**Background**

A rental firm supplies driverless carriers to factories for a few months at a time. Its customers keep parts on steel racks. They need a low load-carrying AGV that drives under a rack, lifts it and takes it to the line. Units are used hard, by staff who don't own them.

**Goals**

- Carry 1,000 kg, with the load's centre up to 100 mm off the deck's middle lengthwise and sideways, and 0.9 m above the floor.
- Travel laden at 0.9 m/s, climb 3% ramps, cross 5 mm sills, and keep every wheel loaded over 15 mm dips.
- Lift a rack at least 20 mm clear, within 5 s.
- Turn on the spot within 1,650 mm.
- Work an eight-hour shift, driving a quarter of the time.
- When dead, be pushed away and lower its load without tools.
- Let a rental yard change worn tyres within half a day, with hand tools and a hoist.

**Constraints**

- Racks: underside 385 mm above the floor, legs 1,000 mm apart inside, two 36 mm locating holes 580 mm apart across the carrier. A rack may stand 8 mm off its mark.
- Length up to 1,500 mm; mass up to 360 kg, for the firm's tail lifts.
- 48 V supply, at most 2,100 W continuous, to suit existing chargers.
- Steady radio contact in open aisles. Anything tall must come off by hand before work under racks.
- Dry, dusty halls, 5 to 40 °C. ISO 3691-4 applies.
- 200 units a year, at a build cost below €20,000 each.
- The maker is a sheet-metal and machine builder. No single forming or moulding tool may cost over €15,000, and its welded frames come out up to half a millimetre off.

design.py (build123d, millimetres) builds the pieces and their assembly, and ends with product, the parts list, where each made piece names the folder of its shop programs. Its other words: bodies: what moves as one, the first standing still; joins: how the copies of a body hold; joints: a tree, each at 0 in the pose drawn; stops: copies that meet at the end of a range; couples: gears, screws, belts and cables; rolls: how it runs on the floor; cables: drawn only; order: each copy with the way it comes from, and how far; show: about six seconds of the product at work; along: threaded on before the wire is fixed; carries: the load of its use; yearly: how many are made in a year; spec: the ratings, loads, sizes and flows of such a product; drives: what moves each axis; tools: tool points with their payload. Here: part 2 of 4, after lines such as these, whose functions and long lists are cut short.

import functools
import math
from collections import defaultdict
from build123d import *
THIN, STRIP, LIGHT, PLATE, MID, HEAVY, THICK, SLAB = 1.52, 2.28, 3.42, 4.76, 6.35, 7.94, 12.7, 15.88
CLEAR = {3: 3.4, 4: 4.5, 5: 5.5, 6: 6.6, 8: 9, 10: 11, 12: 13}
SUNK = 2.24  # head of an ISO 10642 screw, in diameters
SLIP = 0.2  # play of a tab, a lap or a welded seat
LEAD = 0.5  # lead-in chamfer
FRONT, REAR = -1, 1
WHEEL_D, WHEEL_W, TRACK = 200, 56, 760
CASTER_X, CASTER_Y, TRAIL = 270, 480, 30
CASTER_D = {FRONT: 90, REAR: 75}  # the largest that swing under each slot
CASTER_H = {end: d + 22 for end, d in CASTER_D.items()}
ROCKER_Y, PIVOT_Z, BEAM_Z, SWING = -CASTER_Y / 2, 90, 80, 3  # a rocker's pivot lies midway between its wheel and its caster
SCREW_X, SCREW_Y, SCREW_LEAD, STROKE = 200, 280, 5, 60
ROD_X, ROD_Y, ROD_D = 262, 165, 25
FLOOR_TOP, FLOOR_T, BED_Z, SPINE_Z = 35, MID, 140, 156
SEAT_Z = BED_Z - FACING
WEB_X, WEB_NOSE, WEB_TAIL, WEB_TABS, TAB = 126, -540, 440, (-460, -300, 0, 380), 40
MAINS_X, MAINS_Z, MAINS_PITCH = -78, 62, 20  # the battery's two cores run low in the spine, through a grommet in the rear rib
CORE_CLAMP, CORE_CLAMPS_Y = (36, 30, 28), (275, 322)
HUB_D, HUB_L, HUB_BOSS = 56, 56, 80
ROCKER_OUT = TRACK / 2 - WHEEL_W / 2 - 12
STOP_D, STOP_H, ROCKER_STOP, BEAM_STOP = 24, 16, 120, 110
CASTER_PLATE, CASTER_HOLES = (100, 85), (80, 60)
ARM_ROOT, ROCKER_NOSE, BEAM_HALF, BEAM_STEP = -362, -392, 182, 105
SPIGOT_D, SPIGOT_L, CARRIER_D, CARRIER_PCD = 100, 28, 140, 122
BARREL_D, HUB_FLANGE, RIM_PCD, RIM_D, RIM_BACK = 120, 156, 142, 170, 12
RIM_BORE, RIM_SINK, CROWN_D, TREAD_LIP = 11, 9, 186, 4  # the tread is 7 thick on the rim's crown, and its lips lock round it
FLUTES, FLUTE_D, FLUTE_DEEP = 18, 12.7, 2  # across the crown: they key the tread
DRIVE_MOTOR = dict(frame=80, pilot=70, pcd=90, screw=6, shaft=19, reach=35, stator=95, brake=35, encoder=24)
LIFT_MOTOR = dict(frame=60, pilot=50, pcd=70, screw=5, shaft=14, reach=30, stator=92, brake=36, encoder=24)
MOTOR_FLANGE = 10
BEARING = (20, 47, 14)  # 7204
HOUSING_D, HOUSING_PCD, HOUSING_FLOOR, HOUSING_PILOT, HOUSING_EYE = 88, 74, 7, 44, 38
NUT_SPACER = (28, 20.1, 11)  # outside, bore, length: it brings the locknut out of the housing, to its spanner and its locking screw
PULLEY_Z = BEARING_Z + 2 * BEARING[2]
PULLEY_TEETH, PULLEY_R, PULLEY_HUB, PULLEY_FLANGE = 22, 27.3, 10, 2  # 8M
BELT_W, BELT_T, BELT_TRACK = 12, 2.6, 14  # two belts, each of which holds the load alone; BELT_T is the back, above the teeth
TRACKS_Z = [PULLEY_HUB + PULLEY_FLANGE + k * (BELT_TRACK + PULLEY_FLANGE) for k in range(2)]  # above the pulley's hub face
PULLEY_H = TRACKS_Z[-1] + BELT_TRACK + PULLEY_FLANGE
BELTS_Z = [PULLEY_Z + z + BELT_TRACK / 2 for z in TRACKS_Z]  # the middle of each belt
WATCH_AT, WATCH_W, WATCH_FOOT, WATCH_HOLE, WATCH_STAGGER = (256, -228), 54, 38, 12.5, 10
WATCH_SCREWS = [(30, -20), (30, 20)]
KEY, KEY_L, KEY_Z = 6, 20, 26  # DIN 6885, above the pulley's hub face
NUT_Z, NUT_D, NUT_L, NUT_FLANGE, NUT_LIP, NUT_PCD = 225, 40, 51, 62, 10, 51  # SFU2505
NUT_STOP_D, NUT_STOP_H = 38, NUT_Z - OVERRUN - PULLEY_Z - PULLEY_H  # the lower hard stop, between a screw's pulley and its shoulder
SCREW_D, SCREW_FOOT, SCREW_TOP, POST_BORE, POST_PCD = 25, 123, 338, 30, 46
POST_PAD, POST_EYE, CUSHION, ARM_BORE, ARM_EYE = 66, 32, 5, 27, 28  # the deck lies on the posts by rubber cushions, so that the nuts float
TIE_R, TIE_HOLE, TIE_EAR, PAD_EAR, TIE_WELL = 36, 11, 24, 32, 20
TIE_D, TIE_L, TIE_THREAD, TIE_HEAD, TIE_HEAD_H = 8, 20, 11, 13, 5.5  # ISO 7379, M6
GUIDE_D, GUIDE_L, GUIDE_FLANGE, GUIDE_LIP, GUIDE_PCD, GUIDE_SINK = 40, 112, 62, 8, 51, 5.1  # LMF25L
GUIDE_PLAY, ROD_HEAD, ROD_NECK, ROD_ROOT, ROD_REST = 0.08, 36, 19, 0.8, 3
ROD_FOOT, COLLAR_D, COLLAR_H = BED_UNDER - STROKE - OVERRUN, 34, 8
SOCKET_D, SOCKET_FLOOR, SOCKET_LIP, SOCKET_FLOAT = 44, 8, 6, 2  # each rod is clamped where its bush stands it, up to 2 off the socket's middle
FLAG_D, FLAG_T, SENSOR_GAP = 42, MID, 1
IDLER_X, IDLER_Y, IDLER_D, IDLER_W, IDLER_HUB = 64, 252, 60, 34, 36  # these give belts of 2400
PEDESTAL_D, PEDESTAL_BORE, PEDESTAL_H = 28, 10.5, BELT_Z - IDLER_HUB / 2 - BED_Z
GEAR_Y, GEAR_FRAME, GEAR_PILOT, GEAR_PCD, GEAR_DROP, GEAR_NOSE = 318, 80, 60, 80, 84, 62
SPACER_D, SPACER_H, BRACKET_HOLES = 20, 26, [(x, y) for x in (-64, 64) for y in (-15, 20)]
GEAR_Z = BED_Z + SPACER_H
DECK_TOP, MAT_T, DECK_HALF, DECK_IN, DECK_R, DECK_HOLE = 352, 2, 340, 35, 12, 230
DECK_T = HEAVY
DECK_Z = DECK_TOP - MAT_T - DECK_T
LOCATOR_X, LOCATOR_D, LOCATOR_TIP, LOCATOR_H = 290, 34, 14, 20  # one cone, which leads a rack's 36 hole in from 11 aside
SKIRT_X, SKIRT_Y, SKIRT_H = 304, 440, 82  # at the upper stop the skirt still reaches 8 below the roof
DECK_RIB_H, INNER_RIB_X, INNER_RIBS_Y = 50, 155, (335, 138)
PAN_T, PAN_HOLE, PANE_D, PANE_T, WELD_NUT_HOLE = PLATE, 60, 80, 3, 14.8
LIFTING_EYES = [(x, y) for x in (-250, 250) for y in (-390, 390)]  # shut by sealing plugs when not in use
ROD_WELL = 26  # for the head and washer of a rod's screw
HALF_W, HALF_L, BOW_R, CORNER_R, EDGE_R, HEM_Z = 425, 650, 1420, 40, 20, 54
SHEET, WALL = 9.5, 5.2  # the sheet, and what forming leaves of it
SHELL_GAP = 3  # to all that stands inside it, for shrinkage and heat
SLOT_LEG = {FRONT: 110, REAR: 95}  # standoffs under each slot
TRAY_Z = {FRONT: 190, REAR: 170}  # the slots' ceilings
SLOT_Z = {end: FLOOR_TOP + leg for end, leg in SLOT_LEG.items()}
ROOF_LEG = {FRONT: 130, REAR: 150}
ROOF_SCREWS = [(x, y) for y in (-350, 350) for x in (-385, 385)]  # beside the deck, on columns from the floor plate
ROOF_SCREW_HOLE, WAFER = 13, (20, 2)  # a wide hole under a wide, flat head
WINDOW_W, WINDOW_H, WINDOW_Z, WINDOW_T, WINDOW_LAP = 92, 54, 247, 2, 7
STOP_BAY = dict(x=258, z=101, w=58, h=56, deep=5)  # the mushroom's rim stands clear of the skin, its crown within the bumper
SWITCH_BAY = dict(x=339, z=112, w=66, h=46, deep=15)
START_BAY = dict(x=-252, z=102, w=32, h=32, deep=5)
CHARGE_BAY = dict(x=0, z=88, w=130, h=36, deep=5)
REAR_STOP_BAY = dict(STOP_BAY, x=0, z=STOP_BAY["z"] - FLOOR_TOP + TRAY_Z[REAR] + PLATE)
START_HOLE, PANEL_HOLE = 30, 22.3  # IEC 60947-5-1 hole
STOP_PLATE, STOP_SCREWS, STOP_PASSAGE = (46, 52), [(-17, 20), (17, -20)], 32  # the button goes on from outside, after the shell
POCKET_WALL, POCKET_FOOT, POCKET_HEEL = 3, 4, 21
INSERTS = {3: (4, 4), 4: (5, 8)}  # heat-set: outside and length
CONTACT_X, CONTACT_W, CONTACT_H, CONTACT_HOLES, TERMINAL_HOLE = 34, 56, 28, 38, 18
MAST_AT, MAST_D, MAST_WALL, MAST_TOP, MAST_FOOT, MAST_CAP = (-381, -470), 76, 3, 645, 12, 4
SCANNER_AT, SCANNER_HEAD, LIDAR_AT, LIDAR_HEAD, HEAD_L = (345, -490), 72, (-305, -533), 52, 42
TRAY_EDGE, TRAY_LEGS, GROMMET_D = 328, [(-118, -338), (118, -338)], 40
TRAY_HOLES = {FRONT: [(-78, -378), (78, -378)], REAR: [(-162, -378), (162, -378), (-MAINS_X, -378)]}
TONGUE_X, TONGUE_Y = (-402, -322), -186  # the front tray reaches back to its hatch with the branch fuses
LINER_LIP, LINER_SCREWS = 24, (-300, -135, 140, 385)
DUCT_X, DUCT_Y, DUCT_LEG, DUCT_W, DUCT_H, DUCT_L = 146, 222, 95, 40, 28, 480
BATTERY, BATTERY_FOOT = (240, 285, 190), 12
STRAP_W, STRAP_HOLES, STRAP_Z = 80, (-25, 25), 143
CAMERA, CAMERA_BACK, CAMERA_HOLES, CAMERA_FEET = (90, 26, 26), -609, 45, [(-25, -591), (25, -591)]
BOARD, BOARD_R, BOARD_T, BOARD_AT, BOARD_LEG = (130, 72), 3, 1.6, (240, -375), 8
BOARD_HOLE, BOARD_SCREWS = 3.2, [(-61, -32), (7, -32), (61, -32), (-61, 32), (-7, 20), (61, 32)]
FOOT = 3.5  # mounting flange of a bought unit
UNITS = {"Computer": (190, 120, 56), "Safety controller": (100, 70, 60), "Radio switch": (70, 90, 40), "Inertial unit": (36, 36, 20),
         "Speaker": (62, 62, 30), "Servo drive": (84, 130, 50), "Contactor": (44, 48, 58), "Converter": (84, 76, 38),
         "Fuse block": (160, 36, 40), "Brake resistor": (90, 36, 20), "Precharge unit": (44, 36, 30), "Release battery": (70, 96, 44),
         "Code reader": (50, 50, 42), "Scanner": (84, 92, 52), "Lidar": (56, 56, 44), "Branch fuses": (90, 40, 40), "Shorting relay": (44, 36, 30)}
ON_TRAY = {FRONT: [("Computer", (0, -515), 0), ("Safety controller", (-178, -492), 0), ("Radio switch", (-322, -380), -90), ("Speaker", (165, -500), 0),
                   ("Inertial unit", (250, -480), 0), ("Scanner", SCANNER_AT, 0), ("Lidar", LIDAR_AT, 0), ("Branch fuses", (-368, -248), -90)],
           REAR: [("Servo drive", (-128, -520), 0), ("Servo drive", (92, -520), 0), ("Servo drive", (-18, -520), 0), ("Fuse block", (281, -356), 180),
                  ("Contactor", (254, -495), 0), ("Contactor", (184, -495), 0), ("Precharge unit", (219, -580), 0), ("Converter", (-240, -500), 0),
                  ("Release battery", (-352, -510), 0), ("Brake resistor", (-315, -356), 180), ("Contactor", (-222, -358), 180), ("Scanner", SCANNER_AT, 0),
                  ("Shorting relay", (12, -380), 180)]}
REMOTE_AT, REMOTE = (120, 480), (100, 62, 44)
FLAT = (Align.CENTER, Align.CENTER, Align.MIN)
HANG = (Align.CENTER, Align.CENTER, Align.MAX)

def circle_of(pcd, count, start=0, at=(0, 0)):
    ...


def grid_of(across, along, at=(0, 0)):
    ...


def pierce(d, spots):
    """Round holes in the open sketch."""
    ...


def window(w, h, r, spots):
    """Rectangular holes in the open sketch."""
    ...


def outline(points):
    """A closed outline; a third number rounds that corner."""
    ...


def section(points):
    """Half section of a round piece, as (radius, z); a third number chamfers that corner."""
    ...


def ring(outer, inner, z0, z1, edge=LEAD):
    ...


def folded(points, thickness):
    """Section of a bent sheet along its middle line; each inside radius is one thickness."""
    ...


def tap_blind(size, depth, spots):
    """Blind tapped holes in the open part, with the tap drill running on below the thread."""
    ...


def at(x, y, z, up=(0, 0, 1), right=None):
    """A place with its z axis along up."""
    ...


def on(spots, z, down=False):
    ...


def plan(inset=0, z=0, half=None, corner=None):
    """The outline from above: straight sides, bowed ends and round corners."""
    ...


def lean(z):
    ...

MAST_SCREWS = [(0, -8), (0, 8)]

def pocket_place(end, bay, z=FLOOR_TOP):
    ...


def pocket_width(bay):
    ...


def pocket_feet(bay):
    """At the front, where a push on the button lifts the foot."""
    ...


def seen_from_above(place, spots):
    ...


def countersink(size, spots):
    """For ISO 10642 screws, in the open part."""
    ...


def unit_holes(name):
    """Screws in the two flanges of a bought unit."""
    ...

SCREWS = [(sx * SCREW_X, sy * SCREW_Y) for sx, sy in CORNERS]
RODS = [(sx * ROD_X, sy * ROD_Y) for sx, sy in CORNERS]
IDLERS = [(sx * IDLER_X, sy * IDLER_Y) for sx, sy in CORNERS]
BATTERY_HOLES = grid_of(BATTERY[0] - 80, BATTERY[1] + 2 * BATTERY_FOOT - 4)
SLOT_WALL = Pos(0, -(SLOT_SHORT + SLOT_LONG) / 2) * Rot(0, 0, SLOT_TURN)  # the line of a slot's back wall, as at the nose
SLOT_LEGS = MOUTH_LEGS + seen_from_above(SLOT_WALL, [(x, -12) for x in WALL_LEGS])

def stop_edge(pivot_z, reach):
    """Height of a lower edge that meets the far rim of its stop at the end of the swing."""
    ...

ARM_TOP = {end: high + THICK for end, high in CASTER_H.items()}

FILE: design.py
def make_rocker_arm():
    """The swivel's axis at the origin."""
    out, root = ROCKER_OUT - CASTER_X + 10, CASTER_Y + ARM_ROOT
    w, d = CASTER_PLATE
    with BuildPart() as p:
        with BuildSketch():
            add(outline([(-w / 2 - 3, -d / 2 - 3, 10), (out, -d / 2 - 3, 10), (out, root, 3), (out - 50, root, 10), (-w / 2 - 3, d / 2 + 3, 10)]))
            pierce(8, grid_of(*CASTER_HOLES))
        extrude(amount=THICK)
    return p.part


def make_cross_beam():
    """Drawn in the robot's x and z."""
    low = stop_edge(BEAM_Z, BEAM_STOP)
    half = [(40, BEAM_Z - 41, 15), (BEAM_STOP - 25, low, 15), (BEAM_STOP + 25, low, 15), (BEAM_HALF, 72, 8), (BEAM_HALF, CASTER_H[REAR]),
            (BEAM_STEP, CASTER_H[REAR]), (BEAM_STEP, ARM_TOP[REAR] + 4, 3), (40, BEAM_Z + 42, 30)]
    with BuildPart() as p:
        with BuildSketch():
            add(outline(half + [(-x, *rest) for x, *rest in half[::-1]]))
            pierce(HUB_D + 2 * SLIP, [(0, BEAM_Z)])
        extrude(amount=SLAB)
    return p.part


def make_beam_arm():
    """The swivel's axis at the origin."""
    root, (w, d) = BEAM_STEP + SLIP - CASTER_X, CASTER_PLATE
    with BuildPart() as p:
        with BuildSketch():
            add(outline([(w / 2 + 3, -d / 2 - 3, 10), (w / 2 + 3, d / 2 + 3, 10), (-w, d / 2 + 3, 20), (root, 22, 5), (root, -22, 5), (-w, -d / 2 - 3, 20)]))
            pierce(8, grid_of(*CASTER_HOLES))
        extrude(amount=THICK)
    return p.part


CASTER_TOP, CASTER_RACE, CASTER_WEB, CASTER_TREAD, CASTER_AXLE = 4, 11, 14, 35, 20


def make_caster_plate():
    with BuildPart() as p:
        with BuildSketch():
            RectangleRounded(*CASTER_PLATE, 8)
            pierce(CLEAR[8], grid_of(*CASTER_HOLES))
        extrude(amount=-CASTER_TOP)
        revolve(section([(0, -CASTER_TOP), (33, -CASTER_TOP), (33, -CASTER_RACE), (10, -CASTER_RACE), (10, -CASTER_RACE - 7), (14, -CASTER_RACE - 7),
                         (14, -CASTER_RACE - 9), (0, -CASTER_RACE - 9)]))
    return p.part


def make_caster_fork(end):
    """The floor at z = 0."""
    crown, span, axle = CASTER_H[end] - CASTER_RACE - 0.05, CASTER_WEB / 2 + CASTER_TREAD + 1, CASTER_D[end] / 2
    with BuildPart() as p:
        with BuildSketch(Plane.YZ):
            add(outline([(-20, crown - 5), (35, crown - 5), (TRAIL + 20, axle, 14), (TRAIL + 8, axle - 20, 8), (TRAIL - 18, axle - 16, 10), (-20, crown - 18)]))
        extrude(amount=CASTER_WEB / 2, both=True)
        with Locations((0, 0, crown)):
            Cylinder(36, 6.9, align=HANG)
            Hole(10.05, 7)
        with Locations((0, 0, crown - 6.9)):
            Cylinder(14.5, 3, align=HANG, mode=Mode.SUBTRACT)
        with Locations(at(0, TRAIL, axle, (1, 0, 0))):
            Cylinder(CASTER_AXLE / 2 - 0.02, 2 * span)
            with Locations((0, 0, span - 1.5), (0, 0, 1.5 - span)):
                Cylinder(14, 3)
    return p.part


def make_caster_wheel(end):
    half, r = CASTER_TREAD / 2, CASTER_D[end] / 2
    with BuildPart() as p:
        revolve(section([(CASTER_AXLE / 2, -half - 0.9), (14, -half - 0.9), (14, -half), (r, -half, 2), (r, half, 2), (26, half),
                         (24, half - 3.1), (CASTER_AXLE / 2, half - 3.1)]))
    return p.part


# ================================================================ drive units; z = 0 is the rocker's outer face
RIM_FRONT, RIM_SEAT = RIM_BACK + WHEEL_W, RIM_BACK + 10
SUN_D, CARRIER_STUB, CARRIER_END = 36, 96, 62
RIM_SEAM = [(RIM_D / 2, RIM_BACK), (RIM_D / 2, RIM_BACK + TREAD_LIP), (CROWN_D / 2, RIM_BACK + TREAD_LIP), (CROWN_D / 2, RIM_FRONT - TREAD_LIP),
            (RIM_D / 2, RIM_FRONT - TREAD_LIP), (RIM_D / 2, RIM_FRONT)]
FLUTE_SPOTS = circle_of(CROWN_D + FLUTE_D - 2 * FLUTE_DEEP, FLUTES)


def make_rim():
    """Its crown is blasted and primed for the tread."""
    with BuildPart() as p:
        revolve(section([(HUB_FLANGE / 2 + 0.5, RIM_BACK, LEAD), *RIM_SEAM, (BARREL_D / 2, RIM_FRONT, 1), (BARREL_D / 2, RIM_SEAT, 1),
                         (HUB_FLANGE / 2 + 0.5, RIM_SEAT)]))
        with Locations(*on(circle_of(RIM_PCD, 8), RIM_FRONT)):
            CounterBoreHole(CLEAR[6] / 2, RIM_BORE / 2, RIM_SINK)
        with Locations(*on(FLUTE_SPOTS, RIM_FRONT)):
            Hole(FLUTE_D / 2)
    return p.part


def make_tread():
    with BuildPart() as p:
        with BuildSketch(Plane.XZ):
            add(outline([(WHEEL_D / 2, RIM_BACK + 1, 5), (WHEEL_D / 2, RIM_FRONT - 1, 5), *RIM_SEAM[::-1]]))
        revolve()
        with BuildSketch(Plane.XY.offset(RIM_BACK + TREAD_LIP)):  # its keys in the rim's flutes
            with Locations(*FLUTE_SPOTS):
                Circle(FLUTE_D / 2)
            Circle(CROWN_D / 2 + 1, mode=Mode.INTERSECT)
        extrude(amount=WHEEL_W - 2 * TREAD_LIP)
    return p.part


def make_gearbox_carrier():
    seat = DRIVE_MOTOR["pilot"] / 2
    with BuildPart() as p:
        revolve(section([(seat, -SPIGOT_L, LEAD), (SPIGOT_D / 2 - 0.02, -SPIGOT_L, LEAD), (SPIGOT_D / 2 - 0.02, 0), (CARRIER_D / 2, 0), (CARRIER_D / 2, 10, LEAD),
                         (CARRIER_STUB / 2, 10), (CARRIER_STUB / 2, CARRIER_END), (SUN_D / 2, CARRIER_END), (SUN_D / 2, 4 - SPIGOT_L), (seat, 4 - SPIGOT_L)]))
        with Locations(*on(circle_of(CARRIER_PCD, 8, 22.5), 0, down=True)):
            Hole(4, 10)
        with Locations(*on(circle_of(DRIVE_MOTOR["pcd"], 4, 45), -SPIGOT_L, down=True)):
            Hole(3, 14)
    return p.part


def make_gearbox_hub():
    r = BARREL_D / 2 - 0.02
    with BuildPart() as p:
        revolve(section([(CARRIER_STUB / 2 + 0.04, RIM_BACK), (HUB_FLANGE / 2, RIM_BACK, LEAD), (HUB_FLANGE / 2, RIM_SEAT, LEAD), (r, RIM_SEAT), (r, RIM_FRONT, 1),
                         (52, RIM_FRONT), (52, RIM_FRONT + 2, 1), (0, RIM_FRONT + 2), (0, CARRIER_END + 0.5), (CARRIER_STUB / 2 + 0.04, CARRIER_END + 0.5)]))
        with Locations(*on(circle_of(RIM_PCD, 8), RIM_SEAT)):
            Hole(3, 10)
        with Locations(*on(circle_of(56, 8), RIM_FRONT + 2)):
            Hole(3.5, 3)
    return p.part


def input_sleeve(motor, d, length):
    """A gearbox's keyed input; the motor's face at z = 0."""
    with BuildPart() as p:
        revolve(section([(motor["shaft"] / 2, 5, LEAD), (d / 2 - 0.04, 5), (d / 2 - 0.04, length), (0, length),
                         (0, motor["reach"]), (motor["shaft"] / 2, motor["reach"])]))
        with Locations((motor["shaft"] / 2, 0, 0)):
            Box(5.4, motor["screw"], motor["reach"], align=FLAT, mode=Mode.SUBTRACT)
    return p.part


def make_gearbox_sun():
    return input_sleeve(DRIVE_MOTOR, SUN_D, SPIGOT_L + CARRIER_END)


# ---------------------------------------------------------------- servo motors, face at z = 0, shaft along +z, plugs toward +y
def motor_body(motor, z, length, shrink=0):
    size = motor["frame"] - shrink
    with BuildSketch(Plane.XY.offset(z), mode=Mode.PRIVATE) as s:
        Rectangle(size, size)
        chamfer(s.vertices(), 0.33 * motor["frame"])
    extrude(s.sketch, -length)


def motor_plug(motor, z, width):
    with Locations((0, motor["frame"] / 2 + 4, z)):
        Box(26, 16, width)


def motor_stator(motor):
    room = 0.27 * motor["frame"]
    with BuildPart() as p:
        with BuildSketch():
            RectangleRounded(motor["frame"], motor["frame"], 4)
            pierce(CLEAR[motor["screw"]], circle_of(motor["pcd"], 4, 45))
        extrude(amount=-MOTOR_FLANGE)
        motor_body(motor, -MOTOR_FLANGE, motor["stator"] - MOTOR_FLANGE)
        Cylinder(motor["pilot"] / 2 - 0.02, 3, align=FLAT)
        motor_plug(motor, 14 - motor["stator"], 20)
        with Locations((0, 0, -14)):
            Cylinder(room, motor["stator"] - 24, align=HANG, mode=Mode.SUBTRACT)
        Hole(motor["shaft"] / 2 + 0.02)
    return p.part


def motor_rotor(motor):
    r, drum, tail = motor["shaft"] / 2 - 0.01, 0.27 * motor["frame"] - 0.5, motor["stator"] + motor["brake"] + motor["encoder"] - 8
    with BuildPart() as p:
        revolve(section([(0, motor["reach"]), (r, motor["reach"], LEAD), (r, -14.1), (drum, -14.1), (drum, 10.1 - motor["stator"]), (r, 10.1 - motor["stator"]),
                         (r, -tail), (0, -tail)]))
        with Locations((r, 0, 8)):
            Box(5, motor["screw"] - 0.02, motor["reach"] - 11, align=FLAT)
    return p.part


def motor_brake(motor):
    with BuildPart() as p:
        motor_body(motor, -motor["stator"], motor["brake"])
        Hole(motor["shaft"] / 2 + 0.5, motor["stator"] + motor["brake"])
    return p.part


def motor_encoder(motor):
    z = -motor["stator"] - motor["brake"]
    with BuildPart() as p:
        motor_body(motor, z, motor["encoder"], 4)
        motor_plug(motor, z - motor["encoder"] / 2, 16)
        with Locations((0, 0, z)):
            Hole(motor["shaft"] / 2 + 0.5, motor["encoder"] - 6)
    return p.part


# ================================================================ lift
HOUSING_H = HOUSING_FLOOR + 2 * BEARING[2] - 0.4  # the cap bears on the outer rings, even the narrowest pair
LOCKNUT_H = 9
ARM_Z = DECK_Z - THICK - CUSHION - MID
POST_H = ARM_Z - NUT_Z - NUT_LIP
ARM_L = math.hypot(ROD_X - SCREW_X, ROD_Y - SCREW_Y)
ROD_L = DECK_Z - SOCKET_FLOOR - ROD_FOOT
ROD_SHANK = SEAT_Z + GUIDE_L + ROD_REST - ROD_FOOT  # the head rests on the guide bush only while the deck is off
TIES = [(-TIE_R, 0), (TIE_R, 0)]  # along a nut's arm
NUT_HOLES = [spot for k, spot in enumerate(circle_of(NUT_PCD, 8)) if k % 4 != 2]  # DIN 69051, form B


def make_bearing_housing():
    with BuildPart() as p:
        revolve(section([(HOUSING_EYE / 2, -3), (HOUSING_PILOT / 2, -3, LEAD), (HOUSING_PILOT / 2, 0), (HOUSING_D / 2, 0, 1), (HOUSING_D / 2, HOUSING_H, 1),
                         (BEARING[1] / 2, HOUSING_H, 1), (BEARING[1] / 2, HOUSING_FLOOR), (HOUSING_EYE / 2, HOUSING_FLOOR)]))
        with Locations(*on(circle_of(HOUSING_PCD, 4, 45), HOUSING_H)):
            Hole(CLEAR[6] / 2)
    return p.part


def make_bearing_cap():
    with BuildPart() as p:
        with BuildSketch():
            Circle(HOUSING_D / 2)
            pierce(HOUSING_EYE + 2, [(0, 0)])
            pierce(CLEAR[6], circle_of(HOUSING_PCD, 4, 45))
        extrude(amount=MID)
    return p.part


def make_inner_ring():
    with BuildPart() as p:
        revolve(ring(32, BEARING[0], 0, BEARING[2], 0.3))
    return p.part


def make_outer_ring():
    _, d, w = BEARING
    with BuildPart() as p:
        revolve(section([(16.03, 0.6), (19.5, 0.6), (19.5, 0), (d / 2, 0, 1), (d / 2, w, 1), (19.5, w), (19.5, w - 0.6), (16.03, w - 0.6)]))
    return p.part


def make_locknut():
    """KMK 4, with its own locking insert."""
    with BuildPart() as p:
        revolve(section([(10, 0), (16, 0, LEAD), (16, LOCKNUT_H, 2), (10, LOCKNUT_H)]))
        with PolarLocations(16, 4):
            Box(4, 4, 20, mode=Mode.SUBTRACT)
    return p.part


def make_bearing_spacer():
    outside, bore, length = NUT_SPACER
    with BuildPart() as p:
        revolve(ring(outside, bore, 0, length))
    return p.part


def make_nut_stop():
    """The nut lands on it inside its screws' heads, so a drive that runs on stalls against its own ball screw."""
    with BuildPart() as p:
        revolve(ring(NUT_STOP_D, NUT_SPACER[1], 0, NUT_STOP_H, 0.3))
    return p.part


def key_seat(z):
    """Seat of a DIN 6885 key in the open part's 20 mm shaft."""
    extrude(Plane.YZ.offset(BEARING[0] / 2 - 3.5) * Pos(0, z) * Rot(0, 0, 90) * key_shape(), 6, mode=Mode.SUBTRACT)


def key_shape():
    with BuildSketch(mode=Mode.PRIVATE) as s:
        SlotOverall(KEY_L, KEY)
    return s.sketch


def make_key():
    with BuildPart() as p:
        extrude(key_shape(), KEY)
    return p.part


def make_ball_screw():
    """The floor at z = 0."""
    shoulder = PULLEY_Z + PULLEY_H + NUT_STOP_H
    with BuildPart() as p:
        revolve(section([(0, SCREW_FOOT), (BEARING[0] / 2, SCREW_FOOT, 1), (BEARING[0] / 2, shoulder), (SCREW_D / 2, shoulder),
                         (SCREW_D / 2, SCREW_TOP, 1), (0, SCREW_TOP)]))
        key_seat(PULLEY_Z + KEY_Z)
    return p.part


def make_ball_nut():
    with BuildPart() as p:
        revolve(section([(SCREW_D / 2 + 0.03, 0), (NUT_FLANGE / 2, 0, LEAD), (NUT_FLANGE / 2, NUT_LIP, LEAD), (NUT_D / 2 - 0.02, NUT_LIP),
                         (NUT_D / 2 - 0.02, NUT_L, 1), (SCREW_D / 2 + 0.03, NUT_L)]))
        with Locations(*on(NUT_HOLES, NUT_LIP)):
            Hole(CLEAR[6] / 2, NUT_LIP)
        with Locations((0, 34, 0), (0, -34, 0)):
            Box(NUT_FLANGE, 20, 3 * NUT_LIP, mode=Mode.SUBTRACT)
    return p.part


POST_TAP, ROD_TAP, NUT_SEAT = 14, 20, NUT_L - NUT_LIP + 2


def make_nut_post():
    with BuildPart() as p:
        revolve(section([(NUT_D / 2, 0, LEAD), (NUT_FLANGE / 2, 0, LEAD), (NUT_FLANGE / 2, POST_H, LEAD), (POST_BORE / 2, POST_H, LEAD),
                         (POST_BORE / 2, NUT_SEAT), (NUT_D / 2, NUT_SEAT)]))
        tap_blind(6, POST_TAP, on(NUT_HOLES, 0, down=True) + on(circle_of(POST_PCD, 4, 45), POST_H))
    return p.part


def make_nut_arm():
    """It caps a post; its wide eye, on the neck of the nearest rod, keeps the nut from turning and leaves it free sideways."""
    eye = ARM_EYE / 2 + 7
    with BuildPart() as p:
        with BuildSketch():
            Circle(POST_PAD / 2)
            SlotCenterPoint((ARM_L / 2, 0), (ARM_L, 0), 2 * eye)
            SlotCenterToCenter(2 * TIE_R, TIE_EAR)
            pierce(ARM_BORE, [(0, 0)])
            pierce(6, TIES)
            pierce(ARM_EYE, [(ARM_L, 0)])
        extrude(amount=MID)
        countersink(6, on(circle_of(POST_PCD, 4, 45), MID))
    return p.part


def flat_ring(outside, bore, thick):
    with BuildPart() as p:
        with BuildSketch():
            Circle(outside / 2)
            pierce(bore, [(0, 0)])
        extrude(amount=thick)
    return p.part


def make_post_cushion():
    return flat_ring(NUT_FLANGE, POST_EYE, CUSHION)


def make_post_pad():
    with BuildPart() as p:
        with BuildSketch():
            Circle(POST_PAD / 2)
            SlotCenterToCenter(2 * TIE_R, PAD_EAR)
            pierce(POST_EYE, [(0, 0)])
            pierce(TIE_HOLE, TIES)
        extrude(amount=THICK)
    return p.part


def make_tie_screw():
    """ISO 7379; its shoulder's foot at z = 0."""
    with BuildPart() as p:
        revolve(section([(0, -TIE_THREAD), (3, -TIE_THREAD, 0.6), (3, 0), (TIE_D / 2, 0), (TIE_D / 2, TIE_L), (TIE_HEAD / 2, TIE_L),
                         (TIE_HEAD / 2, TIE_L + TIE_HEAD_H, 0.6), (0, TIE_L + TIE_HEAD_H)]))
        hex_socket(4, TIE_L + TIE_HEAD_H, 3.3)
    return p.part


def make_sensor_flag():
    return flat_ring(FLAG_D, CLEAR[8], FLAG_T)


def make_pulley():
    """22 teeth in two flanged tracks, with its hub's face at z = 0."""
    with BuildPart() as p:
        with BuildSketch(*[Plane.XY.offset(z) for z in TRACKS_Z]):
            Circle(PULLEY_R)
            pierce(5.2, circle_of(2 * PULLEY_R - 1.8, PULLEY_TEETH))
        extrude(amount=BELT_TRACK)
        with Locations((0, 0, PULLEY_HUB), *[(0, 0, z + BELT_TRACK) for z in TRACKS_Z]):
            Cylinder(30, PULLEY_FLANGE, align=FLAT)
        Cylinder(15.5, PULLEY_HUB, align=FLAT)
        Hole(BEARING[0] / 2 + 0.01)
        with Locations((BEARING[0] / 2, 0, 0)):
            Box(5.6, KEY + 0.02, PULLEY_H, align=FLAT, mode=Mode.SUBTRACT)
    return p.part


# The belt's wheels, anticlockwise from above; an idler bears on the belt's back
BELT_WHEELS = [(SCREWS[1], 1), (IDLERS[1], -1), ((0, -GEAR_Y), 1), (IDLERS[0], -1), (SCREWS[0], 1), (SCREWS[3], 1), (IDLERS[3], -1), (IDLERS[2], -1), (SCREWS[2], 1)]


def belt_loop(out):
    """The belt's line, so far outside its toothed face."""
    wheels = [(Vector(c), PULLEY_R + out if way > 0 else out - BELT_T - IDLER_D / 2) for c, way in BELT_WHEELS]
    spans = []
    for (a, ra), (b, rb) in zip(wheels, wheels[1:] + wheels[:1]):
        turn = math.atan2((b - a).Y, (b - a).X) - math.acos((ra - rb) / (b - a).length)
        normal = Vector(math.cos(turn), math.sin(turn))
        spans.append((a + normal * ra, b + normal * rb))
    with BuildSketch(mode=Mode.PRIVATE) as s:
        with BuildLine():
            for (start, end), (after, _) in zip(spans, spans[1:] + spans[:1]):
                Line(start, end)
                TangentArc(end, after, tangent=end - start)
        make_face()
    return s.sketch


def make_belt():
    with BuildPart() as p:
        with BuildSketch():
            add(belt_loop(BELT_T - 0.02))
            add(belt_loop(0.02), mode=Mode.SUBTRACT)
        extrude(amount=BELT_W, dir=(0, 0, 1))
    return p.part


WATCH_SPOTS = [(k * WATCH_STAGGER, z - BED_Z) for k, z in zip((-1, 1), BELTS_Z)]  # in the bracket's y and z
WATCH_REACH, WATCH_NUT = WATCH_AT[0] - SCREW_X - PULLEY_R - BELT_T, 3


def make_switch_bracket():
    """Its foot at z = 0, the face toward the belts at x = 0."""
    with BuildPart() as p:
        extrude(Plane.XZ * folded([(WATCH_FOOT, LIGHT / 2), (LIGHT / 2, LIGHT / 2), (LIGHT / 2, WATCH_SPOTS[-1][1] + 12)], LIGHT), WATCH_W / 2, both=True)
        with Locations(*on(WATCH_SCREWS, LIGHT)):
            Hole(CLEAR[5] / 2, 2 * LIGHT)
        with Locations(*[at(0, y, z, (-1, 0, 0)) for y, z in WATCH_SPOTS]):
            Hole(WATCH_HOLE / 2, 2 * LIGHT)
    return p.part


WATCH_TAIL = 34


def make_belt_switch():
    """M12 barrel, with its roller plunger as the taut belt presses it in; the bracket's face at z = 0."""
    roller = 4.5
    with BuildPart() as p:
        revolve(section([(0, -WATCH_TAIL), (6, -WATCH_TAIL, 1), (6, 12, LEAD), (4.5, 12), (4.5, WATCH_REACH - roller), (0, WATCH_REACH - roller)]))
        with Locations((0, 0, WATCH_REACH - roller)):
            Cylinder(roller, 4, rotation=(90, 0, 0))
    return p.part


def make_idler_pedestal():
    with BuildPart() as p:
        revolve(ring(PEDESTAL_D, PEDESTAL_BORE, 0, PEDESTAL_H))
    return p.part


def make_idler_sleeve():
    with BuildPart() as p:
        revolve(ring(20, 10.1, 0, IDLER_HUB, 0.3))
    return p.part


def make_idler_roller():
    with BuildPart() as p:
        revolve(ring(IDLER_D, 20.06, (IDLER_HUB - IDLER_W) / 2, (IDLER_HUB + IDLER_W) / 2))
    return p.part


def make_bracket_spacer():
    with BuildPart() as p:
        revolve(ring(SPACER_D, CLEAR[8], 0, SPACER_H))
    return p.part


def make_motor_bracket():
    with BuildPart() as p:
        with BuildSketch():
            RectangleRounded(160, GEAR_FRAME + 6, 8)
            pierce(GEAR_PILOT + 2 * SLIP, [(0, 0)])
            pierce(CLEAR[6], circle_of(GEAR_PCD, 4, 45))
            with Locations(*BRACKET_HOLES):  # slots to tension the belt
                SlotCenterToCenter(8, CLEAR[8], rotation=90, mode=Mode.SUBTRACT)
        extrude(amount=HEAVY)
    return p.part


ANGLE_INPUT = at(0, -GEAR_NOSE, -GEAR_DROP, (0, 1, 0), (0, 0, 1))  # the lift motor's face, its plugs toward +x
ANGLE_SLEEVE, ANGLE_CORE = 24, 44


def make_angle_gearbox():
    """Its output face at z = 0."""
    with BuildPart() as p:
        with Locations((0, 0, -GEAR_DROP)):
            Box(GEAR_FRAME, GEAR_FRAME, GEAR_FRAME)
        chamfer(p.edges(), 3)
        Cylinder(GEAR_FRAME / 2, GEAR_DROP - GEAR_FRAME / 2, align=HANG)
        with BuildSketch():
            RectangleRounded(GEAR_FRAME, GEAR_FRAME, 8)
        extrude(amount=-14)
        Cylinder(GEAR_PILOT / 2, 3, align=FLAT)
        with Locations(ANGLE_INPUT):
            Box(LIFT_MOTOR["frame"], LIFT_MOTOR["frame"], GEAR_NOSE - GEAR_FRAME / 2, align=FLAT)
            Cylinder(LIFT_MOTOR["pilot"] / 2, 4, align=FLAT, mode=Mode.SUBTRACT)
            Cylinder(ANGLE_SLEEVE / 2, GEAR_NOSE, align=FLAT, mode=Mode.SUBTRACT)
            with Locations(*circle_of(LIFT_MOTOR["pcd"], 4, 45)):
                Cylinder(2.5, 13, align=FLAT, mode=Mode.SUBTRACT)
        Hole(ANGLE_CORE / 2, GEAR_DROP + 14)
        with Locations(*circle_of(GEAR_PCD, 4, 45)):
            Hole(3, 14)
    return p.part


def make_angle_input():
    return input_sleeve(LIFT_MOTOR, ANGLE_SLEEVE, GEAR_NOSE - ANGLE_CORE / 2 - 0.5)


OUTPUT_END = PULLEY_Z + PULLEY_H - 1 - GEAR_Z


def make_angle_output():
    with BuildPart() as p:
        revolve(section([(0, -GEAR_DROP - 13.9), (ANGLE_CORE / 2 - 0.04, -GEAR_DROP - 13.9), (ANGLE_CORE / 2 - 0.04, 3), (14, 3), (14, PULLEY_Z - GEAR_Z),
                         (BEARING[0] / 2, PULLEY_Z - GEAR_Z), (BEARING[0] / 2, OUTPUT_END, LEAD), (4, OUTPUT_END), (4, OUTPUT_END - 16), (0, OUTPUT_END - 16)]))
        key_seat(PULLEY_Z + KEY_Z - GEAR_Z)
    return p.part


def make_guide_bush():
    bore = (ROD_D + GUIDE_PLAY) / 2
    with BuildPart() as p:
        revolve(section([(bore, 0), (GUIDE_FLANGE / 2, 0, LEAD), (GUIDE_FLANGE / 2, GUIDE_LIP, LEAD), (GUIDE_D / 2, GUIDE_LIP),
                         (GUIDE_D / 2, GUIDE_L, 1), (bore, GUIDE_L, 1)]))
        with Locations(*on(circle_of(GUIDE_PCD, 4, 45), GUIDE_LIP)):
            CounterBoreHole(CLEAR[5] / 2, 4.5, GUIDE_SINK, GUIDE_LIP)
    return p.part


def make_guide_rod():
    r, head, neck = ROD_D / 2, ROD_HEAD / 2, ROD_L - ROD_NECK
    with BuildPart() as p:
        revolve(section([(0, 0), (r, 0, 1), (r, ROD_SHANK, ROD_ROOT), (head, ROD_SHANK, LEAD), (head, neck, 1), (r, neck, ROD_ROOT), (r, ROD_L, 1.5), (0, ROD_L)]))
        tap_blind(8, ROD_TAP, on([(0, 0)], 0, down=True))
        tap_blind(10, ROD_TAP, on([(0, 0)], ROD_L))
    return p.part


def make_end_collar():
    with BuildPart() as p:
        revolve(ring(COLLAR_D, CLEAR[8], 0, COLLAR_H))
    return p.part


SOCKET_H, SOCKET_MOUTH = SOCKET_FLOOR + SOCKET_LIP, ROD_D + 2 * SOCKET_FLOAT


def make_rod_socket():
    """Its welded face at z = 0."""
    hole = 5 + SOCKET_FLOAT
    with BuildPart() as p:
        revolve(section([(hole, 0), (SOCKET_D / 2, 0, 1), (SOCKET_D / 2, SOCKET_H, 1), (SOCKET_MOUTH / 2, SOCKET_H, 2),
                         (SOCKET_MOUTH / 2, SOCKET_FLOOR), (hole, SOCKET_FLOOR)]))
    return p.part


def make_lift_sensor():
    """M8 barrel, its sensing face at z = 0."""
    with BuildPart() as p:
        revolve(section([(0, 0), (4, 0, LEAD), (4, -36), (3, -38), (3, -44), (0, -44)]))
    return p.part


# ================================================================ deck
LOCATORS = [(s * LOCATOR_X, 0) for s in (1, -1)]
LONG_RIBS = [s * INNER_RIB_X for s in (1, -1)]
SHORT_RIBS = [s * y for s in (1, -1) for y in INNER_RIBS_Y]
POSTS = [Pos(x, y) * Rot(0, 0, math.degrees(math.atan2(v - y, u - x))) for (x, y), (u, v) in zip(SCREWS, RODS)]  # each with its x toward its guide rod
DECK_TIES = [spot for post in POSTS for spot in seen_from_above(post, TIES)]
LOCATOR_BORE, LOCATOR_SINK = 11, 7

def make_deck_plate():
    with BuildPart() as p:
        with BuildSketch():
            add(plan(DECK_IN, half=DECK_HALF, corner=DECK_R))
            pierce(DECK_HOLE, [(0, 0)])
            pierce(6, LOCATORS)
            pierce(WELD_NUT_HOLE, LIFTING_EYES)
            pierce(ROD_WELL, RODS)
            pierce(TIE_WELL, DECK_TIES)
            pierce(12, SCREWS)  # with the deck raised, each post takes grease for its screw and nut from here
        extrude(amount=DECK_T)
    return p.part


def make_deck_mat():
    with BuildPart() as p:
        with BuildSketch():
            add(plan(DECK_IN, half=DECK_HALF, corner=DECK_R))
            pierce(DECK_HOLE, [(0, 0)])
            pierce(LOCATOR_D + 1, LOCATORS)
            pierce(ROD_WELL, RODS + SCREWS)
            pierce(TIE_WELL, DECK_TIES)
            pierce(31, LIFTING_EYES)  # for the collars of DIN 580 eye bolts
        extrude(amount=MAT_T)
    return p.part


def deck_rib(length, high, laps=(), edge=0):
    """The deck's underside at y = 0; half-laps open from that edge."""
    with BuildPart() as p:
        with BuildSketch():
            Rectangle(length, high, align=(Align.CENTER, Align.MAX))
            if laps:
                window(LIGHT + SLIP, high + SLIP, 0, [(x, edge) for x in laps])
        extrude(amount=LIGHT)
    return p.part


def make_long_skirt():
    return deck_rib(2 * SKIRT_Y, SKIRT_H)


def make_short_skirt():
    return deck_rib(2 * (SKIRT_X - LIGHT) - SLIP, SKIRT_H)


def make_long_rib():
    return deck_rib(2 * (SKIRT_Y - LIGHT) - SLIP, DECK_RIB_H, SHORT_RIBS, -DECK_RIB_H)


def make_short_rib():
    return deck_rib(2 * (SKIRT_X - LIGHT) - SLIP, DECK_RIB_H, LONG_RIBS)


def make_deck_pan():
    with BuildPart() as p:
        with BuildSketch():
            Circle(DECK_HOLE / 2 + 15)
            pierce(PAN_HOLE, [(0, 0)])  # the upward code reader looks through it
        extrude(amount=PAN_T)
    return p.part


def make_reader_pane():
    with BuildPart() as p:
        Cylinder(PANE_D / 2, PANE_T, align=FLAT)
    return p.part


def make_locating_pin():
    sink = LOCATOR_H - LOCATOR_SINK
    with BuildPart() as p:
        revolve(section([(CLEAR[6] / 2, 0), (LOCATOR_D / 2, 0, LEAD), (LOCATOR_D / 2, MAT_T), (LOCATOR_TIP / 2, LOCATOR_H),
                         (LOCATOR_BORE / 2, LOCATOR_H), (LOCATOR_BORE / 2, sink), (CLEAR[6] / 2, sink)]))
    return p.part


EYE_PLUG, GREASE_PLUG = 18, 8


def make_deck_plug(length):
    """Its flat head seals on the deck plate, below the mat's face."""
    with BuildPart() as p:
        revolve(section([(0, -length), (6, -length, 1), (6, 0), (11, 0), (11, 1.6, LEAD), (0, 1.6)]))
        hex_socket(6, 1.6, 6)
    return p.part


def make_remote():
    w, d, h = REMOTE
    with BuildPart() as p:
        Box(w - 16, d, h, align=FLAT)
        fillet(p.edges().filter_by(Axis.X), 8)
        with Locations((-18, 0, h), (18, 0, h)):
            Cylinder(6, 7, align=FLAT)
    return p.part


def make_remote_guard():
    _, d, h = REMOTE
    with BuildPart() as p:
        Box(8, d - 10, h - 6)
        fillet(p.edges().filter_by(Axis.X), 6)
    return p.part


# ================================================================ slots, trays and pockets
LINER_HOLES = seen_from_above(SLOT_WALL, [(x, LINER_LIP - 9) for x in LINER_SCREWS])
CLINCH_HOLE = 5.4  # M4 self-clinching nut
TRAY_SUNK = {FRONT: {5: seen_from_above(Pos(*MAST_AT), MAST_SCREWS)},
             REAR: {4: seen_from_above(pocket_place(FRONT, REAR_STOP_BAY), pocket_feet(REAR_STOP_BAY))}}
LEVEL_SCREWS = [(SCANNER_AT[0] + x, SCANNER_AT[1] + y - math.copysign(10, y)) for x, y in unit_holes("Scanner")]


def slot_liner(end):
    """Floor and back wall of a slot, as at the nose; its underside at z = 0."""
    high = TRAY_Z[end] - SLOT_Z[end]
    with BuildPart() as p:
        profile = folded([(-250, THIN / 2), (0, THIN / 2), (0, high - THIN / 2), (LINER_LIP, high - THIN / 2)], THIN)
        extrude(SLOT_WALL * (Plane.YZ * profile), HALF_W + 20, both=True)
        extrude(plan(WALL + lean(TRAY_Z[end]) + SHELL_GAP, -1), high + 2, mode=Mode.INTERSECT)
        with Locations(*on(SLOT_LEGS, THIN)):
            Hole(CLEAR[6] / 2, 2 * THIN)
        with Locations(*on(LINER_HOLES, high)):
            Hole(CLINCH_HOLE / 2, 2 * THIN)
    return p.part


def make_front_liner():
    return slot_liner(FRONT)


def make_rear_liner():
    return slot_liner(REAR)


def tray(end):
    """A slot's ceiling, which carries the electrics; drawn as at the nose."""
    with BuildPart() as p:
        with BuildSketch():
            add(plan(WALL + lean(TRAY_Z[end] + PLATE) + SHELL_GAP))
            with Locations((0, -TRAY_EDGE)):
                Rectangle(3 * HALF_W, 2 * HALF_L, align=(Align.CENTER, Align.MIN), mode=Mode.SUBTRACT)
            window(164, 40, 8, [(0, -TRAY_EDGE)])  # clears the screws of the lift's bracket
            window(GEAR_FRAME, 60, 8, [(0, -TRAY_EDGE)])  # and its pulley, or the downward code reader
            if end == FRONT:
                out, inner = TONGUE_X
                add(outline([(out, -TRAY_EDGE), (inner, -TRAY_EDGE), (inner, TONGUE_Y, 8), (out, TONGUE_Y, 8)]))
            pierce(GROMMET_D, TRAY_HOLES[end])
            pierce(SCANNER_HEAD + 2, [SCANNER_AT])
            pierce(CLEAR[6], TRAY_LEGS + ROOF_SCREWS[:2])
            pierce(CLEAR[4], LINER_HOLES)
            pierce(4, LEVEL_SCREWS)
            pierce(4, [hole for name, spot, turn in ON_TRAY[end] for hole in seen_from_above(Pos(*spot) * Rot(0, 0, turn), unit_holes(name))])
            if end == FRONT:
                speaker = next(spot for name, spot, _ in ON_TRAY[FRONT] if name == "Speaker")
                pierce(LIDAR_HEAD + 2, [LIDAR_AT])
                pierce(14, [speaker] + circle_of(40, 6, 0, speaker))
                pierce(3, CAMERA_FEET)
                pierce(3, seen_from_above(Pos(*BOARD_AT), BOARD_SCREWS))
        extrude(amount=PLATE)
        for size, spots in TRAY_SUNK[end].items():
            countersink(size, on(spots, 0, down=True))
    return p.part


def make_front_tray():
    return tray(FRONT)


def make_rear_tray():
    return tray(REAR)


def make_grommet(hole, sheet, lip):
    r, rim = hole / 2, 2 * lip / 3
    with BuildPart() as p:
        revolve(section([(r - lip, -rim, rim / 2), (r + lip, -rim, rim / 2), (r + lip, 0), (r, 0), (r, sheet), (r + lip, sheet),
                         (r + lip, sheet + rim, rim / 2), (r - lip, sheet + rim, rim / 2)]))
    return p.part


def pocket(bay, holes, inserts=()):
    """The recess behind an opening, on a braced leg; its mouth at y = 0, its foot at z = 0."""
    z, t, wide, deep = bay["z"] - FLOOR_TOP, POCKET_WALL, pocket_width(bay), bay["deep"]
    top, under, toe, heel = z + bay["h"] / 2 + t, z - bay["h"] / 2 - 1, 4.5, deep + POCKET_HEEL
    insert_d, insert_l = INSERTS[4]
    with BuildPart() as p:
        with BuildSketch(Plane.XZ):
            with Locations((0, z)):
                RectangleRounded(bay["w"] + 2 * t, bay["h"] + 2 * t, 6)
                RectangleRounded(bay["w"], bay["h"], 3, mode=Mode.SUBTRACT)
        extrude(amount=-deep)
        with BuildSketch(Plane.XZ.offset(-deep)):
            add(outline([(-wide / 2, 0), (wide / 2, 0), (wide / 2, top, 6), (-wide / 2, top, 6)]))
            for x, d in holes:
                pierce(d, [(x, z)])
        extrude(amount=-t - 1)
        with BuildSketch():
            add(outline([(-wide / 2, toe), (wide / 2, toe), (wide / 2, heel), (-wide / 2, heel)]))
        extrude(amount=POCKET_FOOT)
        with BuildSketch(Plane.YZ.offset(-wide / 2), Plane.YZ.offset(wide / 2 - t)):  # cheeks
            add(outline([(toe, 0), (heel, 0), (heel, 12), (deep + t + 1, top - 7), (deep, top - 7), (deep, under), (toe, under)]))
        extrude(amount=t)
        with Locations(*on(pocket_feet(bay), 0), *[at(x, deep, z + up, (0, 1, 0)) for x, up in inserts]):  # bosses for the inserts
            Cylinder(6, insert_l + 4, align=FLAT)
            Cylinder(insert_d / 2, insert_l + 1.5, align=FLAT, mode=Mode.SUBTRACT)
    return p.part


CONTACT_SCREWS = [s * CONTACT_X + k * CONTACT_HOLES / 2 for s in (-1, 1) for k in (-1, 1)]


def make_stop_pocket():
    return pocket(STOP_BAY, [(0, STOP_PASSAGE)], STOP_SCREWS)


def make_stop_plate():
    with BuildPart() as p:
        with BuildSketch():
            RectangleRounded(*STOP_PLATE, 4)
            pierce(PANEL_HOLE, [(0, 0)])
            pierce(CLEAR[4], STOP_SCREWS)
        extrude(amount=STRIP)
    return p.part


def make_switch_pocket():
    return pocket(SWITCH_BAY, [(0, PANEL_HOLE)])


def make_start_pocket():
    return pocket(START_BAY, [(0, PANEL_HOLE)])


def make_charge_block():
    return pocket(CHARGE_BAY, [(x, CLEAR[5]) for x in CONTACT_SCREWS] + [(s * CONTACT_X, TERMINAL_HOLE) for s in (-1, 1)])


def make_charge_contact():
    with BuildPart() as p:
        with BuildSketch():
            RectangleRounded(CONTACT_W, CONTACT_H, 3)
        extrude(amount=PLATE)
        countersink(5, on([(k * CONTACT_HOLES / 2, 0) for k in (-1, 1)], PLATE))
        countersink(6, on([(0, 0)], PLATE))
    return p.part


LUG_T, LUG_REACH, TERMINAL_NUT = 1.5, 22, 5.2


def make_cable_lug():
    """Its barrel toward -y."""
    with BuildPart() as p:
        with BuildSketch():
            SlotCenterPoint((0, -4), (0, 0), 12)
            pierce(6.4, [(0, 0)])
        extrude(amount=LUG_T)
        with Locations(at(0, -LUG_REACH, 3.5, (0, 1, 0))):
            Cylinder(3.5, LUG_REACH - 9, align=FLAT)
    return p.part


BARREL = [(11, 0), (11, -14), (10, -14), (10, -30), (0, -30)]  # of a 22 mm panel switch
BEZEL = 5


def make_stop_button():
    with BuildPart() as p:
        with BuildSketch(Plane.XZ):
            add(outline([(0, 25), (12, 24.5, 20), (20, 21, 3), (20, 14, 1), (11, 12), (11, 6), (15, 6, 1), (15, 0), *BARREL]))
        revolve()
    return p.part


def make_start_button():
    with BuildPart() as p:
        revolve(section([(0, BEZEL), (9, BEZEL, LEAD), (9, 2), (10.5, 2), (10.5, BEZEL), (14, BEZEL, 1), (14, 0), *BARREL]))
    return p.part


def make_release_switch():
    """Shown without its key."""
    with BuildPart() as p:
        revolve(section([(0, BEZEL), (14, BEZEL, 1), (14, 0), *BARREL]))
        with Locations((0, 0, BEZEL)):
            Box(2, 9, 10, align=HANG, mode=Mode.SUBTRACT)
    return p.part


def make_charging_socket():
    with BuildPart() as p:
        revolve(section([(0, 1), (9, 1), (9, BEZEL), (14, BEZEL, 1), (14, 0), *BARREL]))
        with Locations(*on(circle_of(9, 3, 90), 1)):
            Hole(1.5, 10)
    return p.part


def make_main_switch():
    with BuildPart() as p:
        revolve(section([(0, 0), *BARREL]))
        with BuildSketch():
            RectangleRounded(38, 38, 3)
        extrude(amount=4)
        Cylinder(14, 8, align=FLAT)
        Box(8, 28, 15, align=FLAT)
    return p.part


# ================================================================ electrics
def make_camera_bracket():
    """Its foot at z = 0, the face that carries the camera at y = 0."""
    z = WINDOW_Z - TRAY_Z[FRONT] - PLATE
    with BuildPart() as p:
        extrude(Plane.YZ * folded([(27, STRIP / 2), (STRIP / 2, STRIP / 2), (STRIP / 2, z + 12)], STRIP), 35, both=True)
        with Locations(*on([(x, y - CAMERA_BACK) for x, y in CAMERA_FEET], STRIP)):
            Hole(CLEAR[3] / 2, 2 * STRIP)
        with Locations(*[at(k * CAMERA_HOLES / 2, STRIP, z, (0, 1, 0)) for k in (-1, 1)]):
            Hole(CLEAR[4] / 2, 2 * STRIP)
    return p.part


def make_camera():
    """Its back at z = 0."""
    w, h, deep = CAMERA
    with BuildPart() as p:
        with BuildSketch():
            SlotOverall(w, h)
        extrude(amount=deep)
        with Locations((-25, 0, deep), (0, 0, deep), (25, 0, deep)):
            Hole(5, 1)
        with Locations(*on([(k * CAMERA_HOLES / 2, 0) for k in (-1, 1)], 0, down=True)):
            Hole(2, 8)
    return p.part


STRAP_PAD, PAD_SQUEEZE = 5, 1.6
STRAP_TOP = FLOOR_TOP + BATTERY[2] + STRAP_PAD - PAD_SQUEEZE


def make_battery_strap():
    """The underside of its top at z = 0."""
    x, low = WEB_X + HEAVY / 2 + STRIP / 2, STRAP_Z - 12 - STRAP_TOP
    with BuildPart() as p:
        extrude(Plane.XZ * folded([(-x, low), (-x, STRIP / 2), (x, STRIP / 2), (x, low)], STRIP), STRAP_W / 2, both=True)
        with Locations(*on(unit_holes("Code reader"), STRIP)):
            Hole(CLINCH_HOLE / 2, 2 * STRIP)
        with Locations(*[at(s * x, y, STRAP_Z - STRAP_TOP, (s, 0, 0)) for s in (1, -1) for y in STRAP_HOLES]):
            Hole(CLEAR[6] / 2, 2 * STRIP)
    return p.part


def make_strap_pad():
    with BuildPart() as p:
        with BuildSketch():
            RectangleRounded(BATTERY[0] - 30, STRAP_W - 10, 4)
            pierce(10, unit_holes("Code reader"))
        extrude(amount=STRAP_PAD)
    return p.part


def make_cable_duct():
    x = (DUCT_W - THIN) / 2
    with BuildPart() as p:
        extrude(Plane.XZ * folded([(-x, DUCT_H), (-x, THIN / 2), (x, THIN / 2), (x, DUCT_H)], THIN), DUCT_L / 2, both=True)
        with Locations(*on([(0, -DUCT_Y), (0, DUCT_Y)], THIN)):
            Hole(CLEAR[6] / 2, 2 * THIN)
        with Locations(*[at(s * x, y, DUCT_H - 7, (s, 0, 0)) for s in (1, -1) for y in range(-180, 181, 90)]):  # for cable ties
            Hole(2.5, 2 * THIN)
    return p.part


# Plus and minus; then the sockets of the charger's pilot, the enable line and the CAN bus
BATTERY_POSTS, POST_RISE, POST_THREAD = [(x, BATTERY[1] / 2 - 30) for x in (MAINS_X - 20, MAINS_X + 20, -20, 60, 90)], 12, 12
PACK_FUSE = (26, 50, 14)


def make_battery():
    w, d, h = BATTERY
    with BuildPart() as p:
        Box(w, d, h, align=FLAT)
        fillet(p.edges().filter_by(Axis.Z), 6)
        chamfer(p.edges().group_by(Axis.Z)[-1], 2)
        with BuildSketch():
            RectangleRounded(w - 50, d + 2 * BATTERY_FOOT + 14, 4)
            pierce(CLEAR[6], BATTERY_HOLES)
        extrude(amount=6)
        with Locations(*on(BATTERY_POSTS, h)):
            Cylinder(9, POST_RISE, align=FLAT)
        with Locations(*on(BATTERY_POSTS[:1], h + POST_RISE)):
            Hole(4, POST_THREAD + 3)
        with BuildSketch(Plane.XZ.offset(-80), Plane.XZ.offset(70)):  # handles
            with Locations((0, h + 10)):
                RectangleRounded(120, 36, 10)
                RectangleRounded(104, 20, 4, mode=Mode.SUBTRACT)
        extrude(amount=10)
    return p.part


def make_pack_fuse():
    """It lies on the battery's plus post, at the origin; its core leaves toward +y."""
    w, d, h = PACK_FUSE
    with BuildPart() as p:
        with BuildSketch():
            with Locations((0, (d - w) / 2)):
                RectangleRounded(w, d, 4)
            pierce(CLEAR[8], [(0, 0)])
        extrude(amount=h)
    return p.part


def make_core_clamp():
    """Both halves of a twin clamp for two 9 mm cores along y."""
    w, d, h = CORE_CLAMP
    with BuildPart() as p:
        with BuildSketch(Plane.XZ):
            with Locations((0, h / 2)):
                RectangleRounded(w, h, 2)
            pierce(9, [(s * MAINS_PITCH / 2, h / 2) for s in (-1, 1)])
        extrude(amount=d / 2, both=True)
        Hole(CLEAR[6] / 2)
    return p.part


def unit_case(name, fins=0):
    """Case of a bought unit with its two flanges, its fins, and its sockets in the +y face."""
    w, d, h = UNITS[name]
    with BuildPart() as p:
        Box(w, d, h, align=FLAT)
        fillet(p.edges().filter_by(Axis.Z), 3)
        with BuildSketch():
            RectangleRounded(w + 24, d - 2, 3)
            pierce(CLEAR[4], unit_holes(name))
        extrude(amount=FOOT)
        if fins:
            with Locations((0, 0, h)):
                with GridLocations((w - 12) / fins, 0, fins, 1):
                    Box((w - 12) / fins / 2, d, 14, mode=Mode.SUBTRACT)
        with Locations(*plug_spots(name)):
            Box(min(w / PLUGS[name][0] - 4, 16), 2 * PLUG, 12)
    return p.part


PLUG, PLUG_ROWS = 5, (12, 30, 48)
# Sockets in a row, and rows
PLUGS = {"Computer": (7, 1), "Safety controller": (7, 3), "Radio switch": (4, 2), "Inertial unit": (1, 1), "Speaker": (1, 1), "Servo drive": (5, 2),
         "Contactor": (3, 1), "Converter": (3, 1), "Fuse block": (8, 2), "Brake resistor": (1, 1), "Precharge unit": (3, 1), "Release battery": (3, 1),
         "Code reader": (1, 1), "Scanner": (2, 1), "Lidar": (2, 1), "Branch fuses": (5, 1), "Shorting relay": (3, 1)}


def plug_spots(name):
    """The lower row first."""
    (w, d, h), (count, rows) = UNITS[name], PLUGS[name]
    return [((k - (count - 1) / 2) * w / count, d / 2, z) for z in (PLUG_ROWS[:rows] if rows > 1 else [min(h / 2 + 2, 22)]) for k in range(count)]


def make_unit(name):
    return unit_case(name, {"Computer": 16, "Servo drive": 8, "Converter": 8, "Brake resistor": 10}.get(name, 0))


FUSE_TERMINALS = [at(UNITS["Fuse block"][0] / 2 + 10, y, 31, (1, 0, 0)) for y in (-10, 10)]  # in its inner end, for the battery's plus and minus


def make_fuse_block():
    with BuildPart() as p:
        add(make_unit("Fuse block"))
        with Locations(*FUSE_TERMINALS):
            Cylinder(6, 14, align=HANG)
    return p.part


def make_branch_fuses():
    """Four mini blade fuses stand in its top, behind the front hatch."""
    with BuildPart() as p:
        add(make_unit("Branch fuses"))
        with Locations((0, 0, UNITS["Branch fuses"][2])):
            with GridLocations(18, 0, 4, 1):
                Box(4, 11, 8, align=FLAT)
    return p.part


def make_radio_switch():
    _, d, h = UNITS["Radio switch"]
    with BuildPart() as p:
        add(make_unit("Radio switch"))
        with Locations((-22, 15 - d / 2, h), (22, 15 - d / 2, h)):  # its two antennas
            Cone(5, 3.5, 85, align=FLAT)
    return p.part


def make_code_reader():
    with BuildPart() as p:
        add(make_unit("Code reader"))
        with Locations((0, 0, UNITS["Code reader"][2]), (0, 0, 0)):
            Hole(14, 2)
    return p.part


def scanning_unit(name, head):
    """A scanner hung head down."""
    with BuildPart() as p:
        add(make_unit(name))
        revolve(section([(0, 0), (head / 2, 0), (head / 2, -12), (head / 2 - 1, -12), (head / 2 - 3, 4 - HEAD_L),
                         (head / 2 - 1, 4 - HEAD_L), (head / 2 - 1, -HEAD_L, 1), (0, -HEAD_L)]))
    return p.part


def make_io_board():
    with BuildPart() as p:
        with BuildSketch():
            RectangleRounded(*BOARD, BOARD_R)
            pierce(BOARD_HOLE, BOARD_SCREWS)
        extrude(amount=BOARD_T)
    return p.part


# ================================================================ standard parts
def hex_socket(across, top, depth):
    with BuildSketch(Plane.XY.offset(top), mode=Mode.PRIVATE) as s:
        RegularPolygon(across / 2, 6, major_radius=False)
    extrude(s.sketch, -depth, mode=Mode.SUBTRACT)


def make_cap_screw(d, length):
    """ISO 4762."""
    head, key = {3: (5.5, 2.5), 4: (7, 3), 5: (8.5, 4), 6: (10, 5), 8: (13, 6), 10: (16, 8), 12: (18, 10)}[d]
    with BuildPart() as p:
        revolve(section([(0, -length), (d / 2, -length, d / 10), (d / 2, 0), (head / 2, 0), (head / 2, d, d / 10), (0, d)]))
        hex_socket(key, d, 0.55 * d)
    return p.part


def make_button_screw(d, length):
    """ISO 7380."""
    head, high, key = {3: (5.7, 1.65, 2), 4: (7.6, 2.2, 2.5), 6: (10.5, 3.3, 4), 10: (17.5, 5.5, 6)}[d]
    with BuildPart() as p:
        revolve(section([(0, -length), (d / 2, -length, d / 10), (d / 2, 0), (head / 2, 0), (head / 2, 0.15 * high),
                         (0.42 * head, 0.55 * high), (0.26 * head, high), (0, high)]))
        hex_socket(key, high, 0.6 * high)
    return p.part


def make_sunk_screw(d, length):
    """ISO 10642."""
    head = SUNK * d
    with BuildPart() as p:
        revolve(section([(0, -length), (d / 2, -length, d / 10), (d / 2, (d - head) / 2), (head / 2, 0), (0, 0)]))
        hex_socket({4: 2.5, 5: 3, 6: 4}[d], 0, 0.4 * d)
    return p.part


def make_hex_screw(d, length):
    """ISO 4017."""
    across, high = {8: (13, 5.3)}[d]
    with BuildPart() as p:
        with BuildSketch():
            RegularPolygon(across / 2, 6, major_radius=False)
        extrude(amount=high)
        revolve(section([(0, -length), (d / 2, -length, 0.6), (d / 2, 0), (0, 0)]))
    return p.part


def make_set_screw(d, length):
    """ISO 4026."""
    with BuildPart() as p:
        revolve(section([(0, -length), (d / 2, -length, 0.12 * d), (d / 2, 0), (0, 0)]))
        hex_socket(d / 2, 0, 0.58 * d)
    return p.part


ROOF_SCREW_L = 20


def make_roof_screw():
    head, high = WAFER
    with BuildPart() as p:
        revolve(section([(0, -ROOF_SCREW_L), (3, -ROOF_SCREW_L, 0.6), (3, 0), (head / 2, 0), (head / 2, high, 1), (0, high)]))
        hex_socket(4, high, 3)
    return p.part


def make_standoff(d, length, stud=0):
    """Hexagonal, tapped above; below, a stud or a second thread."""
    with BuildPart() as p:
        with BuildSketch():
            RegularPolygon({3: 5.5, 6: 10}[d] / 2, 6, major_radius=False)
        extrude(amount=length)
        with Locations((0, 0, length), *([] if stud else [(0, 0, 0)])):
            Hole(d / 2, min(2.5 * d, length - 1))
        if stud:
            Cylinder(d / 2, stud, align=HANG)
    return p.part


# Size, length and stud
STANDOFFS = {"Duct standoff": (6, DUCT_LEG, 10), "Board standoff": (3, BOARD_LEG, 4.5),
             **{f"{name} {part} standoff": (6, length, stud) for end, name in ((FRONT, "Front"), (REAR, "Rear"))
                for part, length, stud in (("slot", SLOT_LEG[end], 0), ("tray", TRAY_Z[end] - BED_Z, 10),
                                           ("corner", TRAY_Z[end] - FLOOR_TOP, 0), ("roof", ROOF_LEG[end], 15))}}


def make_nut(d, across, high):
    with BuildPart() as p:
        with BuildSketch():
            RegularPolygon(across / 2, 6, major_radius=False)
            pierce(d, [(0, 0)])
        extrude(amount=high)
    return p.part


def make_weld_nut():
    """DIN 929 M12."""
    with BuildPart() as p:
        add(make_nut(12, 19, 10))
        Cylinder(WELD_NUT_HOLE / 2 - 0.05, 1.25, align=HANG)
        Hole(6)
    return p.part


WASHERS = {5: (5.3, 10, 1), 8: (8.4, 16, 1.6), 10: (10.5, 20, 2)}  # ISO 7089: bore, outside, thickness


def make_washer(d):
    bore, outside, thick = WASHERS[d]
    with BuildPart() as p:
        revolve(section([(bore / 2, 0), (outside / 2, 0), (outside / 2, thick), (bore / 2, thick)]))
    return p.part
